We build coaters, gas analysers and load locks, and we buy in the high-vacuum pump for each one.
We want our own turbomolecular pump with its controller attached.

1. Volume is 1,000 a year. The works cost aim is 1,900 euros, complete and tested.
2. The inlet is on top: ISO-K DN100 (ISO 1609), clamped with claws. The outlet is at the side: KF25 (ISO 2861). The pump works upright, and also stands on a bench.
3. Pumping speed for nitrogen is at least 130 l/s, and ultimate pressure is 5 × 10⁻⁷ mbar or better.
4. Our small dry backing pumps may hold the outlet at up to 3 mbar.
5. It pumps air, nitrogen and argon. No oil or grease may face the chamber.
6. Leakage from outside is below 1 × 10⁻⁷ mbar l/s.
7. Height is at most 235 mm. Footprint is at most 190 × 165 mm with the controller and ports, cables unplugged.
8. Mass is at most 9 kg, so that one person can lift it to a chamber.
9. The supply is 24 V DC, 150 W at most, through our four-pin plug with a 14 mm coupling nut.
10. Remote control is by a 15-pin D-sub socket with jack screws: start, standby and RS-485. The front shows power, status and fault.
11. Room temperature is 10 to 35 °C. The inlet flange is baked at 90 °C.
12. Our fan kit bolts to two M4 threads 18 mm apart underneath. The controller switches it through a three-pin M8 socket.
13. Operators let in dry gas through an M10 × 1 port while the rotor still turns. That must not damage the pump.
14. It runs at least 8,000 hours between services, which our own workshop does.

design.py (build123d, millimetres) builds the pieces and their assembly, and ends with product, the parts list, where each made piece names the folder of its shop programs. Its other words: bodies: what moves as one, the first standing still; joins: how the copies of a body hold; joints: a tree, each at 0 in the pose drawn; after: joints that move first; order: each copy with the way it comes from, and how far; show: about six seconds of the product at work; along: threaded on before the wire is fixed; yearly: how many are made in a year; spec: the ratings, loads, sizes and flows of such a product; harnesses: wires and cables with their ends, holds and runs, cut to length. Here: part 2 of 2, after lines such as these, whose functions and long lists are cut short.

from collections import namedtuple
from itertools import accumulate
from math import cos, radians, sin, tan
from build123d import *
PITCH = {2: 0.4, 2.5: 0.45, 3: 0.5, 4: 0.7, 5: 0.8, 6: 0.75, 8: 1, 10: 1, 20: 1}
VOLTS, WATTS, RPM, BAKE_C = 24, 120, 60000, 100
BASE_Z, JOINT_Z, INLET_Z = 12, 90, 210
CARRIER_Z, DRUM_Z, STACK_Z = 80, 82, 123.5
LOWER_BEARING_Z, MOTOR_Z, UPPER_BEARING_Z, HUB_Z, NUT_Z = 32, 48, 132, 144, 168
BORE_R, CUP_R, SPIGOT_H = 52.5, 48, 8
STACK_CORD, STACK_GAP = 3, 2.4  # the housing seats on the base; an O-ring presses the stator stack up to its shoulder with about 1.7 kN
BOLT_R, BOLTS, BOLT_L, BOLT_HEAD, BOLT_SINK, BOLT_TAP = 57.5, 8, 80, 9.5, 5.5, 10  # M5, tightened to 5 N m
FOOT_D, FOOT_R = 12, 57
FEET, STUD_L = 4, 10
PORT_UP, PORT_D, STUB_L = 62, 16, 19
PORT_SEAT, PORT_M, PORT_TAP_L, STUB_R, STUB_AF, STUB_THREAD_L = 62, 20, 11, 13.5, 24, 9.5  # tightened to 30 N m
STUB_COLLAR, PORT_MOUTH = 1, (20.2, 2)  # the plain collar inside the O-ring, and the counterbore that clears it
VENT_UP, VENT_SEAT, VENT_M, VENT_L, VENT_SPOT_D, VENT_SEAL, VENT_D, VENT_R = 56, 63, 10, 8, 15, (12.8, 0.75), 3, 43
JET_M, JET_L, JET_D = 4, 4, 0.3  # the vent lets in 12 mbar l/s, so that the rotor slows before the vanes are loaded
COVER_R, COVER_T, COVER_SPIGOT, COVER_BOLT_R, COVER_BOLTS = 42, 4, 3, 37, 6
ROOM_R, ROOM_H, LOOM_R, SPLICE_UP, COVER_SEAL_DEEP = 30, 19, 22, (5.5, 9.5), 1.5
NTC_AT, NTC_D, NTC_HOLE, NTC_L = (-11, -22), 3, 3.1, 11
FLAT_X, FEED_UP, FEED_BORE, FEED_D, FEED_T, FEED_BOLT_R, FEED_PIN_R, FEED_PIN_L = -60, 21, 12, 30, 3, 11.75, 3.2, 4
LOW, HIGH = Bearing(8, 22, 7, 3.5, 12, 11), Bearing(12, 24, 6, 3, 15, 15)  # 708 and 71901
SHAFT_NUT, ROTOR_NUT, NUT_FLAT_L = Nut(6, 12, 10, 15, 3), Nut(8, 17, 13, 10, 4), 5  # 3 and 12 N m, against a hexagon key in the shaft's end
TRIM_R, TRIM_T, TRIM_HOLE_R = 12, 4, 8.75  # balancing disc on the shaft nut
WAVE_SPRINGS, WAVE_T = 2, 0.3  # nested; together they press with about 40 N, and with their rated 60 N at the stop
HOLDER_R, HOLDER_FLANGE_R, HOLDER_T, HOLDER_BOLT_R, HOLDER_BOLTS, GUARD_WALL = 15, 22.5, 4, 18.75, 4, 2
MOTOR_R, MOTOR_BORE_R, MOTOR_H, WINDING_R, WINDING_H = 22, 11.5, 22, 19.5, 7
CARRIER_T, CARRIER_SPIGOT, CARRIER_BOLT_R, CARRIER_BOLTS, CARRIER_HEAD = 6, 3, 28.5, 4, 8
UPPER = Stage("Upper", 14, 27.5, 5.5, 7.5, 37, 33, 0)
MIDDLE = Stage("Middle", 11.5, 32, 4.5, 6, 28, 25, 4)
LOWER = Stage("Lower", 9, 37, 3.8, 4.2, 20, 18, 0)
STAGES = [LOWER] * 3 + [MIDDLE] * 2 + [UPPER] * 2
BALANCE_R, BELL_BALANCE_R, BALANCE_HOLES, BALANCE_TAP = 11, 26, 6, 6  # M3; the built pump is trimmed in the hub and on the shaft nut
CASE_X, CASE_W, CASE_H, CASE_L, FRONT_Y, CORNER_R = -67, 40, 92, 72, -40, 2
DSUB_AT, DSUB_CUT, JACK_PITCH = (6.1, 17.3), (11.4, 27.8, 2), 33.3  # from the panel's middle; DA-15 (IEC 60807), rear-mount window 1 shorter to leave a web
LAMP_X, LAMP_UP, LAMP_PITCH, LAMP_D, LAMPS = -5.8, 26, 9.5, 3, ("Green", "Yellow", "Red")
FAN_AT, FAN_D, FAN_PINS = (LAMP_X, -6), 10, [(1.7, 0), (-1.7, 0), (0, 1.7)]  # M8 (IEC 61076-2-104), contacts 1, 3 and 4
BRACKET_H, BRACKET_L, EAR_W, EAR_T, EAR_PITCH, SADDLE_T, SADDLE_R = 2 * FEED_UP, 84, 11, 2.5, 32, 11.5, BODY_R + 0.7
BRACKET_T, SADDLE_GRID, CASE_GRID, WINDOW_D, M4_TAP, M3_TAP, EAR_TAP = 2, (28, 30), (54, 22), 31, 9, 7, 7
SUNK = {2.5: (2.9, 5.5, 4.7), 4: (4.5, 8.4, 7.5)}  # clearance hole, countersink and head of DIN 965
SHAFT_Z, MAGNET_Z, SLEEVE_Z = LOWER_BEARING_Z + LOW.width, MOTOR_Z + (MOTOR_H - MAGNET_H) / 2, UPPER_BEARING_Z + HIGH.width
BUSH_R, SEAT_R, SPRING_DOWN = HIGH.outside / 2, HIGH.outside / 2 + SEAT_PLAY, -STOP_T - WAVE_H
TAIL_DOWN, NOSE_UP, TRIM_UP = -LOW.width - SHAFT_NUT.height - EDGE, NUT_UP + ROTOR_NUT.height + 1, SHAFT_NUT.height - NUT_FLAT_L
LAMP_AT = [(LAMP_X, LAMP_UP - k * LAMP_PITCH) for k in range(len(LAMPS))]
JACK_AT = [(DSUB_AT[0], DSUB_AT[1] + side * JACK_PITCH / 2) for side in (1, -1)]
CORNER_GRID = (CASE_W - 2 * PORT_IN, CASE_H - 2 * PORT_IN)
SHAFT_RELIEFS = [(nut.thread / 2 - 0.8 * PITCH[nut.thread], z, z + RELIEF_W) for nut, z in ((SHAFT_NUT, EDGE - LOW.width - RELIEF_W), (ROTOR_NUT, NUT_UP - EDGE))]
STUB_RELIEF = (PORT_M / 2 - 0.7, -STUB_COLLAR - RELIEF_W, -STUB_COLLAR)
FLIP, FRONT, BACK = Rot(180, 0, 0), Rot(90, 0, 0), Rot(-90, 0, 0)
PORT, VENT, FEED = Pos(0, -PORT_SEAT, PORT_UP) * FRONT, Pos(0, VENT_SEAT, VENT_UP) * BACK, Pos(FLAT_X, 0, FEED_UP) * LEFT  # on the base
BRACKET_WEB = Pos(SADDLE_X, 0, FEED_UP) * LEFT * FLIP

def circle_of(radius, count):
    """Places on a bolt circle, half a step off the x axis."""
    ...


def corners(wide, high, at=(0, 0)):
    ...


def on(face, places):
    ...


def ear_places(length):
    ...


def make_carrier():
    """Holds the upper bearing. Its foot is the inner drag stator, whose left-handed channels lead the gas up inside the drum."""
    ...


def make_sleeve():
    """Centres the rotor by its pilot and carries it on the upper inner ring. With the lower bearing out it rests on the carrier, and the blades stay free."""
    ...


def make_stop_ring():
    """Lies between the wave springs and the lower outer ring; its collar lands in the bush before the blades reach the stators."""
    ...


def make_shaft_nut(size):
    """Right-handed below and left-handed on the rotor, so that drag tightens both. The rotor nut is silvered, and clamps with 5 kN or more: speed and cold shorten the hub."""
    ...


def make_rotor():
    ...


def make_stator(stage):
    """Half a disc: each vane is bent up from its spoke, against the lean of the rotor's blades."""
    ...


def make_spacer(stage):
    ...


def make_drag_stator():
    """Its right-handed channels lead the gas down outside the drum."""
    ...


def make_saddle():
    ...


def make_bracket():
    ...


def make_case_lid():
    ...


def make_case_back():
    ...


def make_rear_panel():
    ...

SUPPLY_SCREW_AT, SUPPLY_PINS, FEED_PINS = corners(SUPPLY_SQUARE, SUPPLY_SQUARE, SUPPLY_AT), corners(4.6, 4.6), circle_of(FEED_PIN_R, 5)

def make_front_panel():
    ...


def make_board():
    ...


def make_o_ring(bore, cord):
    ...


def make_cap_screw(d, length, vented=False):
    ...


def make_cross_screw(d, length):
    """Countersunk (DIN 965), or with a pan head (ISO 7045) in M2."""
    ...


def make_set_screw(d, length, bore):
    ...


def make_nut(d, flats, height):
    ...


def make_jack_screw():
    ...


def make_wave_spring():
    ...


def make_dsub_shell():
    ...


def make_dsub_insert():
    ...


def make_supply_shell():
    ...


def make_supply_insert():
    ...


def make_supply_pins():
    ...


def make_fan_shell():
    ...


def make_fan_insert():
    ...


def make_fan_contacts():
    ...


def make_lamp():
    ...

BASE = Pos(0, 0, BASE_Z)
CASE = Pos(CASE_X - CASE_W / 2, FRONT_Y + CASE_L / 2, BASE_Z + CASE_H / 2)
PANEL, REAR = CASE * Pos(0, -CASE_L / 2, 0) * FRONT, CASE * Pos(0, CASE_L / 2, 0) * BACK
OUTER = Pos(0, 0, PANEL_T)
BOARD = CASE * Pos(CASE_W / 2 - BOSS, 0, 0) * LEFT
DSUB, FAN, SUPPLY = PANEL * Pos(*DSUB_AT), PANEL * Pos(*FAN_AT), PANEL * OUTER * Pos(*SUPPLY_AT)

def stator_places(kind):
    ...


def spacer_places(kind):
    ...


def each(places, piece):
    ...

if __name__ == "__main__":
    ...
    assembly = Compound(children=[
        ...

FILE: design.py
        *each([Pos(0, 0, LOWER_BEARING_Z + SPRING_DOWN + k * WAVE_T) for k in range(WAVE_SPRINGS)], make_wave_spring()),  # Wave spring
        Pos(0, 0, LOWER_BEARING_Z) * make_stop_ring(),  # Stop ring-1
        Pos(0, 0, CARRIER_Z) * make_carrier(),  # Bearing carrier-1
        *each(on(Pos(0, 0, CARRIER_Z + CARRIER_T), circle_of(CARRIER_BOLT_R, CARRIER_BOLTS)), make_cap_screw(4, 12, vented=True)),  # Carrier screw
        Pos(0, 0, SLEEVE_Z) * make_sleeve(),  # Thrust sleeve-1
        Pos(0, 0, DRUM_Z) * make_rotor(),  # Rotor-1
        Pos(0, 0, LOWER_BEARING_Z) * FLIP * make_shaft_nut(SHAFT_NUT),  # Shaft nut-1
        Pos(0, 0, NUT_Z) * make_shaft_nut(ROTOR_NUT),  # Rotor nut-1
        *each([Pos(BALANCE_R, 0, NUT_Z), Pos(TRIM_HOLE_R, 0, LOWER_BEARING_Z - TRIM_UP) * FLIP], make_set_screw(3, 4, 0.8)),  # Balance screw
        Pos(0, 0, JOINT_Z + SPIGOT_H + STACK_GAP / 2) * make_o_ring(2 * CUP_R, STACK_CORD),  # Stack O-ring-1
        Pos(0, 0, DRUM_Z) * make_drag_stator(),  # Drag stator-1
        *each(stator_places(LOWER), make_stator(LOWER)),  # Lower stator half
        *each(stator_places(MIDDLE), make_stator(MIDDLE)),  # Middle stator half
        *each(stator_places(UPPER), make_stator(UPPER)),  # Upper stator half
        *each(spacer_places(LOWER), make_spacer(LOWER)),  # Lower spacer
        *each(spacer_places(MIDDLE), make_spacer(MIDDLE)),  # Middle spacer
        *each(spacer_places(UPPER), make_spacer(UPPER)),  # Upper spacer
        BASE * make_saddle(),  # Saddle-1
        *each(on(BASE * BRACKET_WEB * FLIP, corners(*SADDLE_GRID)), make_cross_screw(4, 12)),  # Saddle screw
        BASE * make_bracket(),  # Bracket-1
        *each([BASE * place for place in ear_places(BRACKET_L)], make_cross_screw(4, 8)),  # Bracket screw
        CASE * Pos(CASE_W / 2, 0, 0) * Rot(0, 180, 0) * make_case_back(),  # Case back-1
        CASE * Pos(-CASE_W / 2, 0, 0) * make_case_lid(),  # Case lid-1
        *each(on(BASE * BRACKET_WEB, corners(*CASE_GRID)), make_cross_screw(2.5, 5)),  # Case screw
        PANEL * make_front_panel(),  # Front panel-1
        REAR * make_rear_panel(),  # Rear panel-1
        *each(on(PANEL * OUTER, corners(*CORNER_GRID)) + on(REAR * OUTER, corners(*CORNER_GRID)), make_cross_screw(2.5, 8)),  # Panel screw
        BOARD * make_board(),  # Drive board-1
        DSUB * make_dsub_shell(),  # Remote socket shell-1
        DSUB * make_dsub_insert(),  # Remote socket insert-1
        *each(on(PANEL * OUTER, JACK_AT), make_jack_screw()),  # Jack screw
        SUPPLY * make_supply_shell(),  # Supply socket shell-1
        SUPPLY * make_supply_insert(),  # Supply socket insert-1
        SUPPLY * make_supply_pins(),  # Supply socket pins-1
        *each(on(PANEL * OUTER * Pos(0, 0, 1.5), SUPPLY_SCREW_AT), make_cross_screw(2, 6)),  # Socket screw
        *each([place * Rot(180, 0, 90) for place in on(PANEL, SUPPLY_SCREW_AT)], make_nut(2, 4, 1.6)),  # Socket nut
        FAN * make_fan_shell(),  # Fan socket shell-1
        FAN * make_fan_insert(),  # Fan socket insert-1
        FAN * make_fan_contacts(),  # Fan socket contacts-1
        FAN * OUTER * make_nut(FAN_D, 12, 2.5),  # Fan socket nut-1
        PANEL * Pos(*LAMP_AT[0]) * make_lamp(),  # Green lamp-1
        PANEL * Pos(*LAMP_AT[1]) * make_lamp(),  # Yellow lamp-1
        PANEL * Pos(*LAMP_AT[2]) * make_lamp(),  # Red lamp-1
    ])


def made(name, material, finish, **more):
    return {name: {"folder": name.lower().replace(" ", "_"), "material": material, "finish": finish, **more}}


def bought(what, material="stainless steel 304", finish="stainless", **more):
    return {"bought": what, "material": material, "finish": finish, **more}


def thread(d, z0, z1, male=True, pitch=None, **more):
    return {"male": male, "d": d, "pitch": pitch or PITCH[d], "from": [0, 0, z0], "to": [0, 0, z1], **more}


def o_ring(size):
    return bought(f"ORING {size}", "rubber FKM", "black rubber")


def sunk_screw(d, length):
    return bought(f"countersunk cross-head screw DIN 965 M{d} x {length}, A2", threads=[thread(d, (d - SUNK[d][1]) / 2, -length)])


def copies(name, count):
    return [f"{name}-{k + 1}" for k in range(count)]


def put(names, way, travel):
    return {"put": [names] if isinstance(names, str) else names, "from": way, "travel": travel}


def point(place, *at):
    return [round(v, 2) for v in (place * Pos(*at)).position]


def stack_steps():
    """From below: two stator halves from opposite sides, then their spacer over the rotor."""
    for k, stage in enumerate(STAGES):
        n = STAGES[:k + 1].count(stage)
        yield put(f"{stage.name} stator half-{2 * n - 1}", INBOARD, 60)
        yield put(f"{stage.name} stator half-{2 * n}", OUTBOARD, 60)
        yield put(f"{stage.name} spacer-{n}", ABOVE, 90)


def soldered(copy, place, depth, pins, out, numbers="12345"):
    return {"on": copy, "by": "solder", "at": point(place, 0, 0, depth), "out": out, "pins": {number: point(place, *pin, depth) for number, pin in zip(numbers, pins)}}


def splices(up, out, mate):
    """Crimped butt joints in PTFE sleeves; they lie in the channel round the bearing holder's skirt."""
    return {"by": "splice", "at": point(BASE, LOOM_R, 0, up), "out": out, "row": INBOARD, "pitch": 3.2, "mates": mate}


def plug(ref):
    return {"board": "Drive board-1", "ref": ref}


ABOVE, BELOW, BEFORE, BEHIND, OUTBOARD, INBOARD = [0, 0, 1], [0, 0, -1], [0, -1, 0], [0, 1, 0], [-1, 0, 0], [1, 0, 0]
AL, PROFILE, SHEET, SPINDLE = "aluminium 6061-T6", "aluminium 6063-T6", "aluminium 5052-H32", "stainless steel 17-4PH"
MOTOR = f"frameless two-pole brushless motor 44 x 22, {VOLTS} V {WATTS} W, {RPM} rpm, potted for vacuum, sleeved magnet"
LOWER_BEARING, UPPER_BEARING = (f"hybrid angular contact bearing {name}, {b.bore} x {b.outside} x {b.width}, P4, ceramic balls, shielded, vacuum grease, 75000 rpm"
                                for name, b in ((708, LOW), (71901, HIGH)))
FOOT = f"rubber foot with stud {FOOT_D} x {BASE_Z}, M4 x {STUD_L}, 6 kg"
REMOTE_SOCKET = "D-sub socket DA-15, right-angle, for boards"
SUPPLY_SOCKET = "circular connector, 4 pins, square flange, for a plug with a 14 mm coupling nut, 60 V, 7 A"
FAN_SOCKET = "circular connector M8, 3 pins, rear mount, 60 V, 3 A"
INNER_RINGS = ["Lower bearing inner ring-1", "Upper bearing inner ring-1"]
LEADS = [("U", "AWG20 brown PTFE", 4.1), ("V", "AWG20 black PTFE", 4.1), ("W", "AWG20 grey PTFE", 4.1), ("NTC", "AWG26 white PTFE", 0.001), ("GND", "AWG26 blue PTFE", 0.001)]

product = {
    "name": "Turbomolecular pump DN100 with controller",
    "yearly": 1000,
    "pieces": {
        **made("Base", AL, "aluminium", threads=[{"male": False, "d": PORT_M, "pitch": PITCH[PORT_M], "from": point(PORT, 0, 0, -PORT_MOUTH[1]), "to": point(PORT, 0, 0, -PORT_TAP_L)}]),
        **made("Housing", "stainless steel 304", "stainless"),
        **made("Trim ring", AL, "#0a62b0 anodised"),
        **made("Bottom cover", AL, "aluminium"),
        **made("Foreline stub", "stainless steel 304", "stainless", threads=[thread(PORT_M, STUB_RELIEF[1], -STUB_THREAD_L)]),
        **made("Bearing carrier", AL, "aluminium"), **made("Bearing holder", AL, "aluminium"), **made("Sliding bush", SPINDLE, "ground steel"),
        **made("Shaft", SPINDLE, "ground steel", threads=[thread(SHAFT_NUT.thread, TAIL_DOWN, SHAFT_RELIEFS[0][1]), thread(ROTOR_NUT.thread, SHAFT_RELIEFS[1][2], NOSE_UP, left=True)]),
        **made("Thrust sleeve", SPINDLE, "stainless"),
        **made("Shaft nut", SPINDLE, "stainless", threads=[thread(SHAFT_NUT.thread, 0, SHAFT_NUT.height, male=False)]),
        **made("Rotor nut", SPINDLE, "silver", threads=[thread(ROTOR_NUT.thread, 0, ROTOR_NUT.height, male=False, left=True)]),
        **made("Stop ring", "stainless steel 304", "stainless"),
        **made("Shim", "stainless steel 304", "stainless"),
        **made("Rotor", "aluminium 7075-T6", "aluminium"),
        **made("Drag stator", AL, "aluminium"),
        **made("Lower stator half", SHEET, "aluminium"), **made("Middle stator half", SHEET, "aluminium"), **made("Upper stator half", SHEET, "aluminium"),
        **made("Lower spacer", AL, "aluminium"), **made("Middle spacer", AL, "aluminium"), **made("Upper spacer", AL, "aluminium"),
        **made("Saddle", AL, "aluminium"), **made("Bracket", PROFILE, "aluminium"),
        **made("Case back", PROFILE, "aluminium"), **made("Case lid", PROFILE, "aluminium"),
        **made("Front panel", SHEET, "aluminium"), **made("Rear panel", SHEET, "aluminium"),
        **made("Drive board", "FR4", "green"),
        "Motor stator": bought(MOTOR, "laminated silicon steel and copper, potted", "copper", grams=230),
        "Motor magnet": bought(MOTOR, "magnet NdFeB in a stainless sleeve", "nickel", grams=46),
        "Lower bearing inner ring": bought(LOWER_BEARING, "stainless steel 440C", "ground steel", grams=4),
        "Lower bearing outer ring": bought(LOWER_BEARING, "stainless steel 440C", "ground steel", grams=7),
        "Upper bearing inner ring": bought(UPPER_BEARING, "stainless steel 440C", "ground steel", grams=4),
        "Upper bearing outer ring": bought(UPPER_BEARING, "stainless steel 440C", "ground steel", grams=6),
        "Wave spring": bought("wave spring washer for bearing 608, 21.6 x 17.8 x 0.3, 30 N", "stainless spring steel 301", flexible=True),
        "Thermistor": bought("NTC thermistor probe 10k, 3 x 12, PTFE leads"),
        "Feedthrough": bought("glass-sealed vacuum feedthrough, 5 pins, 10 A, flange 30, PTFE leads on the vacuum side"),
        "Vent plug": bought("screw plug DIN908 M10x1, stainless, hexagon socket 5", threads=[thread(VENT_M, 0, -VENT_L)]),
        "Housing O-ring": o_ring("102x2"), "Cover O-ring": o_ring("60x2"), "Stub O-ring": o_ring("20x1.5"), "Stack O-ring": o_ring("96x3"),
        "Vent O-ring": o_ring("10x1"), "Feedthrough O-ring": o_ring("14x1.5"), "Lower damping O-ring": o_ring("24x1.5"), "Upper damping O-ring": o_ring("24x1.5"),
        "Housing screw": bought("ISO4762 M5x80"), "Cover screw": bought("ISO4762 M4x10"), "Feedthrough screw": bought("ISO4762 M3x8"), "Holder screw": bought("ISO4762 M3x10"),
        "Carrier screw": bought("vented socket cap screw M4 x 12, A2", threads=[thread(4, 0, -12)]),
        "Balance screw": bought("vented set screw M3 x 4, A2", threads=[thread(3, 0, -4)]),
        "Vent orifice": bought(f"orifice set screw M{JET_M} x {JET_L}, bore {JET_D}, A2", threads=[thread(JET_M, 0, -JET_L)]),
        "Saddle screw": sunk_screw(4, 12), "Bracket screw": sunk_screw(4, 8), "Case screw": sunk_screw(2.5, 5), "Panel screw": sunk_screw(2.5, 8),
        "Socket screw": bought("ISO7045 M2x6"), "Socket nut": bought("ISO4032 M2"),
        "Foot": bought(FOOT, "rubber", "black rubber"),
        "Foot stud": bought(FOOT, "zinc steel", "zinc steel", threads=[thread(4, 0, STUD_L)]),
        "Remote socket shell": bought(REMOTE_SOCKET, "steel, nickel plated", "nickel", grams=7,
                                      threads=[{"male": False, "d": 2.84, "pitch": 0.635, "from": [0, y, 0], "to": [0, y, -5]} for y in (JACK_PITCH / 2, -JACK_PITCH / 2)]),
        "Remote socket insert": bought(REMOTE_SOCKET, "PBT-GF30 V0", "black plastic", grams=5),
        "Jack screw": bought("D-sub jack screw 4-40 x 6", "brass, nickel plated", "nickel", threads=[thread(2.84, 0, -6, pitch=0.635)]),
        "Supply socket shell": bought(SUPPLY_SOCKET, "brass, nickel plated", "nickel"),
        "Supply socket insert": bought(SUPPLY_SOCKET, "PBT-GF30 V0", "black plastic"),
        "Supply socket pins": bought(SUPPLY_SOCKET, "brass, silver plated", "nickel"),
        "Fan socket shell": bought(FAN_SOCKET, "brass, nickel plated", "nickel", threads=[thread(FAN_D, 0, 8, pitch=0.75), thread(8, 1, 8, male=False)]),
        "Fan socket insert": bought(FAN_SOCKET, "PA6", "black plastic"),
        "Fan socket contacts": bought(FAN_SOCKET, "brass, gold plated", "gold"),
        "Fan socket nut": bought("panel nut M10 x 0.75", "brass, nickel plated", "nickel", threads=[thread(FAN_D, 0, 2.5, male=False, pitch=0.75)]),
        "Green lamp": bought("green LED 3 mm", "epoxy", "#3f6b3a plastic"),
        "Yellow lamp": bought("yellow LED 3 mm", "epoxy", "#d8b83c plastic"),
        "Red lamp": bought("red LED 3 mm", "epoxy", "#c0201e plastic"),
    },
    "bodies": {"frame": ["Base-1"],
               "rotor": ["Shaft-1", "Motor magnet-1", *INNER_RINGS, "Thrust sleeve-1", "Rotor-1", "Shaft nut-1", "Rotor nut-1", *copies("Balance screw", 2)]},
    "joins": [*([name, "Shaft-1", "press"] for name in INNER_RINGS), ["Motor magnet-1", "Shaft-1", "glue"],
              ["Rotor-1", "Thrust sleeve-1", "press"],  # on the bench; the rotor nut then draws the two on the shaft, cold
              ["Balance screw-1", "Rotor-1", "glue"], ["Balance screw-2", "Shaft nut-1", "glue"],
              *([name, "Base-1", "glue"] for name in ("Motor stator-1", "Thermistor-1", "Trim ring-1", "Vent orifice-1")),
              ["Remote socket shell-1", "Drive board-1", "solder"],
              *([f"{colour} lamp-1", "Front panel-1", "glue"] for colour in LAMPS)],
    "joints": [{"name": "spin", "type": "hinge", "on": "frame", "moves": "rotor", "at": [0, 0, UPPER_BEARING_Z], "axis": BELOW}],
    "order": [
        {"put": ["Base-1"]},
        put("Motor stator-1", ABOVE, 70), put("Thermistor-1", BELOW, 35), put("Vent orifice-1", ABOVE, 30),
        put("Feedthrough O-ring-1", OUTBOARD, 20), put("Feedthrough-1", OUTBOARD, 20), put(copies("Feedthrough screw", 4), OUTBOARD, 20),
        put("Trim ring-1", ABOVE, 30), put("Stub O-ring-1", BEFORE, 20), put("Foreline stub-1", BEFORE, 20), put("Vent O-ring-1", BEHIND, 20), put("Vent plug-1", BEHIND, 20),
        {"group": "holder", "steps": [{"put": ["Bearing holder-1"]}, put(copies("Lower damping O-ring", 2), ABOVE, 20), put("Sliding bush-1", ABOVE, 20),
                                      *(put(name, ABOVE, 20) for name in copies("Wave spring", WAVE_SPRINGS)), put("Stop ring-1", ABOVE, 20)]},
        put("@holder", BELOW, 35), put(copies("Holder screw", HOLDER_BOLTS), BELOW, 30),
        {"group": "spindle", "steps": [{"put": ["Shaft-1"]}, put("Motor magnet-1", BELOW, 60), put(["Lower bearing inner ring-1", "Lower bearing outer ring-1"], BELOW, 30),
                                       put(["Upper bearing inner ring-1", "Upper bearing outer ring-1"], ABOVE, 55)]},
        put("@spindle", ABOVE, 90),
        {"group": "carrier", "steps": [{"put": ["Bearing carrier-1"]}, put("Shim-1", BELOW, 90), put(copies("Upper damping O-ring", 2), BELOW, 90)]},
        put("@carrier", ABOVE, 120), put(copies("Carrier screw", CARRIER_BOLTS), ABOVE, 50), put("Shaft nut-1", BELOW, 25),
        put("Stack O-ring-1", ABOVE, 90), put("Drag stator-1", ABOVE, 110),
        {"group": "wheel", "steps": [{"put": ["Rotor-1"]}, put("Thrust sleeve-1", BELOW, 70)]},
        put("@wheel", ABOVE, 110), put("Rotor nut-1", ABOVE, 40),
        *stack_steps(),
        put("Housing O-ring-1", ABOVE, 120), put("Housing-1", ABOVE, 120), put(copies("Housing screw", BOLTS), BELOW, 90),
        put("Balance screw-1", ABOVE, 50), put("Balance screw-2", BELOW, 20),
        put("Cover O-ring-1", BELOW, 10), put("Bottom cover-1", BELOW, 10), put(copies("Cover screw", COVER_BOLTS), BELOW, 15),
        put(copies("Foot", FEET) + copies("Foot stud", FEET), BELOW, 15), put("Saddle-1", OUTBOARD, 20), put(copies("Saddle screw", 4), OUTBOARD, 20),
        {"group": "panel", "steps": [{"put": ["Front panel-1"]}, put(["Supply socket shell-1", "Supply socket insert-1", "Supply socket pins-1"], BEFORE, 15),
                                     put(copies("Socket screw", 4), BEFORE, 15), put(copies("Socket nut", 4), BEHIND, 15),
                                     put(["Fan socket shell-1", "Fan socket insert-1", "Fan socket contacts-1"], BEHIND, 20), put("Fan socket nut-1", BEFORE, 15),
                                     put([f"{colour} lamp-1" for colour in LAMPS], BEHIND, 10)]},
        {"group": "drive", "steps": [{"put": ["Drive board-1"]}, put(["Remote socket shell-1", "Remote socket insert-1"], OUTBOARD, 10)]},
        {"group": "case", "steps": [{"put": ["Case back-1"]}, put("Bracket-1", INBOARD, 10), put(copies("Case screw", 4), INBOARD, 20),
                                    put("@drive", BEFORE, 80), put("@panel", BEFORE, 20), put(["Panel screw-2", "Panel screw-3", *copies("Jack screw", 2)], BEFORE, 15)]},
        put("@case", OUTBOARD, 30), put(["Bracket screw-1", "Bracket screw-2"], BEFORE, 15), put(["Bracket screw-3", "Bracket screw-4"], BEHIND, 15),
        put("Case lid-1", OUTBOARD, 30), put(["Panel screw-1", "Panel screw-4"], BEFORE, 15), put("Rear panel-1", BEHIND, 15), put(copies("Panel screw", 8)[4:], BEHIND, 15),
    ],
    "harnesses": [
        {"name": "Motor", "after": "Motor stator-1",
         "ends": {"winding": {"on": "Motor stator-1", "by": "lead", "at": [1 - WINDING_R, 0, MOTOR_Z - WINDING_H], "out": BELOW, "row": BEHIND, "pitch": 1.6},
                  "joint": splices(SPLICE_UP[0], BEFORE, "Pigtail.motor")},
         "runs": [["winding", 95, [-25, -5, 32], [-22, -14, 20], [0, -LOOM_R, 17.5], [16, -16, 17.5], "joint"]],
         "wires": [[net, f"winding.{k + 1}", f"joint.{k + 1}", wire, amps] for k, (net, wire, amps) in enumerate(LEADS[:3])]},
        {"name": "Sensor", "after": "Thermistor-1",
         "ends": {"probe": {"on": "Thermistor-1", "by": "lead", "at": point(BASE, *NTC_AT, ROOM_H - 1), "out": BELOW, "row": BEHIND, "pitch": 1},
                  "joint": splices(SPLICE_UP[1], BEFORE, "Pigtail.sensor")},
         "runs": [["probe", 55, [0, -25, 23], [17, -18, 22], "joint"]],
         "wires": [[net, f"probe.{k + 1}", f"joint.{k + 1}", wire, amps] for k, (net, wire, amps) in enumerate(LEADS[3:])]},
        {"name": "Pigtail", "after": "Feedthrough-1",
         "ends": {"feed": {**soldered("Feedthrough-1", BASE * FEED, -FEED_PIN_L, FEED_PINS, INBOARD), "by": "lead"},
                  "motor": splices(SPLICE_UP[0], BEHIND, "Motor.joint"), "sensor": splices(SPLICE_UP[1], BEHIND, "Sensor.joint")},
         "holds": {"fork": {"at": [-3, LOOM_R, 19.5], "along": INBOARD}},
         "runs": [["feed", 70, [-33, 1, 32], [-26, 5, 26], [-20, 15, 20], "fork", 40, [16, 16, 17.5], "motor"], ["fork", 40, [16, 16, 21.5], "sensor"]],
         "wires": [[net, f"feed.{k + 1}", f"motor.{k + 1}" if k < 3 else f"sensor.{k - 2}", wire, amps] for k, (net, wire, amps) in enumerate(LEADS)]},
        {"name": "Link", "after": "Feedthrough-1",
         "ends": {"feed": soldered("Feedthrough-1", BASE * FEED, FEED_T + FEED_PIN_L, FEED_PINS, OUTBOARD), "board": {**plug("J2"), "after": "Bracket screw-4"}},
         "runs": [["feed", 58, [-90, 0, 33], [-100, 9, 31], "board"]],
         "wires": [[net, f"feed.{k + 1}", f"board.{pin}", wire, amps] for k, ((net, wire, amps), pin) in enumerate(zip(LEADS, (4, 5, 6, 1, 2)))]},
        {"name": "Supply", "after": "@panel",
         "ends": {"socket": soldered("Supply socket pins-1", SUPPLY, -9, SUPPLY_PINS, BEHIND), "board": plug("J1")},
         "runs": [["socket", 42, [-92, -22, 37], [-99, -19, 31], "board"]],
         "wires": [[net, f"socket.{pin}", f"board.{pin}", f"AWG22 {colour} PTFE", WATTS / VOLTS / 2] for net, colour, pins in (("GND", "black", (1, 2)), ("VIN", "red", (3, 4))) for pin in pins]},
        {"name": "Fan", "after": "@panel",
         "ends": {"socket": soldered("Fan socket contacts-1", FAN, -10, FAN_PINS, BEHIND, "13"), "board": plug("J4")},
         "runs": [["socket", 25, "board"]],
         "wires": [["FAN_PLUS", "socket.1", "board.1", "AWG26 brown", 0.1], ["FAN_MINUS", "socket.3", "board.2", "AWG26 blue", 0.1]]},
        {"name": "Lamps", "after": "@panel",
         "ends": {"board": plug("J5"), **{colour: soldered(f"{colour} lamp-1", PANEL * Pos(*at), -4, [(0, 1.27), (0, -1.27)], BEHIND) for colour, at in zip(LAMPS, LAMP_AT)}},
         "runs": [["board", 30, colour] for colour in LAMPS],
         "wires": [[f"{colour.upper()}_{pole}", f"board.{2 * k + pin}", f"{colour}.{pin}", f"AWG28 {shade}", 0.007]
                   for k, colour in enumerate(LAMPS) for pin, pole, shade in ((1, "A", colour.lower()), (2, "K", "black"))]},
    ],
    "show": [{"light": True, "seconds": 0.5}, {"move": {"spin": 180}, "seconds": 2}, {"move": {"spin": 1440}, "seconds": 3.5, "steady": True}],
    "spec": {"mates": [["Housing-1", "ISO-K100 flange", [0, 0, INLET_Z], ABOVE], ["Foreline stub-1", "KF25 flange", point(BASE * PORT, 0, 0, STUB_L), BEFORE]],
             "vacuum": ["Housing-1", "Base-1", "Bottom cover-1", "Foreline stub-1"], "mbar": 1e-7, "range_c": [5, 40], "meets": ["air", "N2", "Ar"],
             "bake_c": BAKE_C,  # at the inlet flange only
             "flows": [{"of": "nitrogen", "in": [0, 0, INLET_Z - 2], "out": point(BASE * PORT, 0, 0, STUB_L - 4)}],
             "loads": [{"in": "Housing-1", "bar": 1}],  # the atmosphere, which presses from outside
             "rpm": RPM, "volts": VOLTS, "watts": WATTS, "grams": 7800},  # the watts are those of the run-up
}
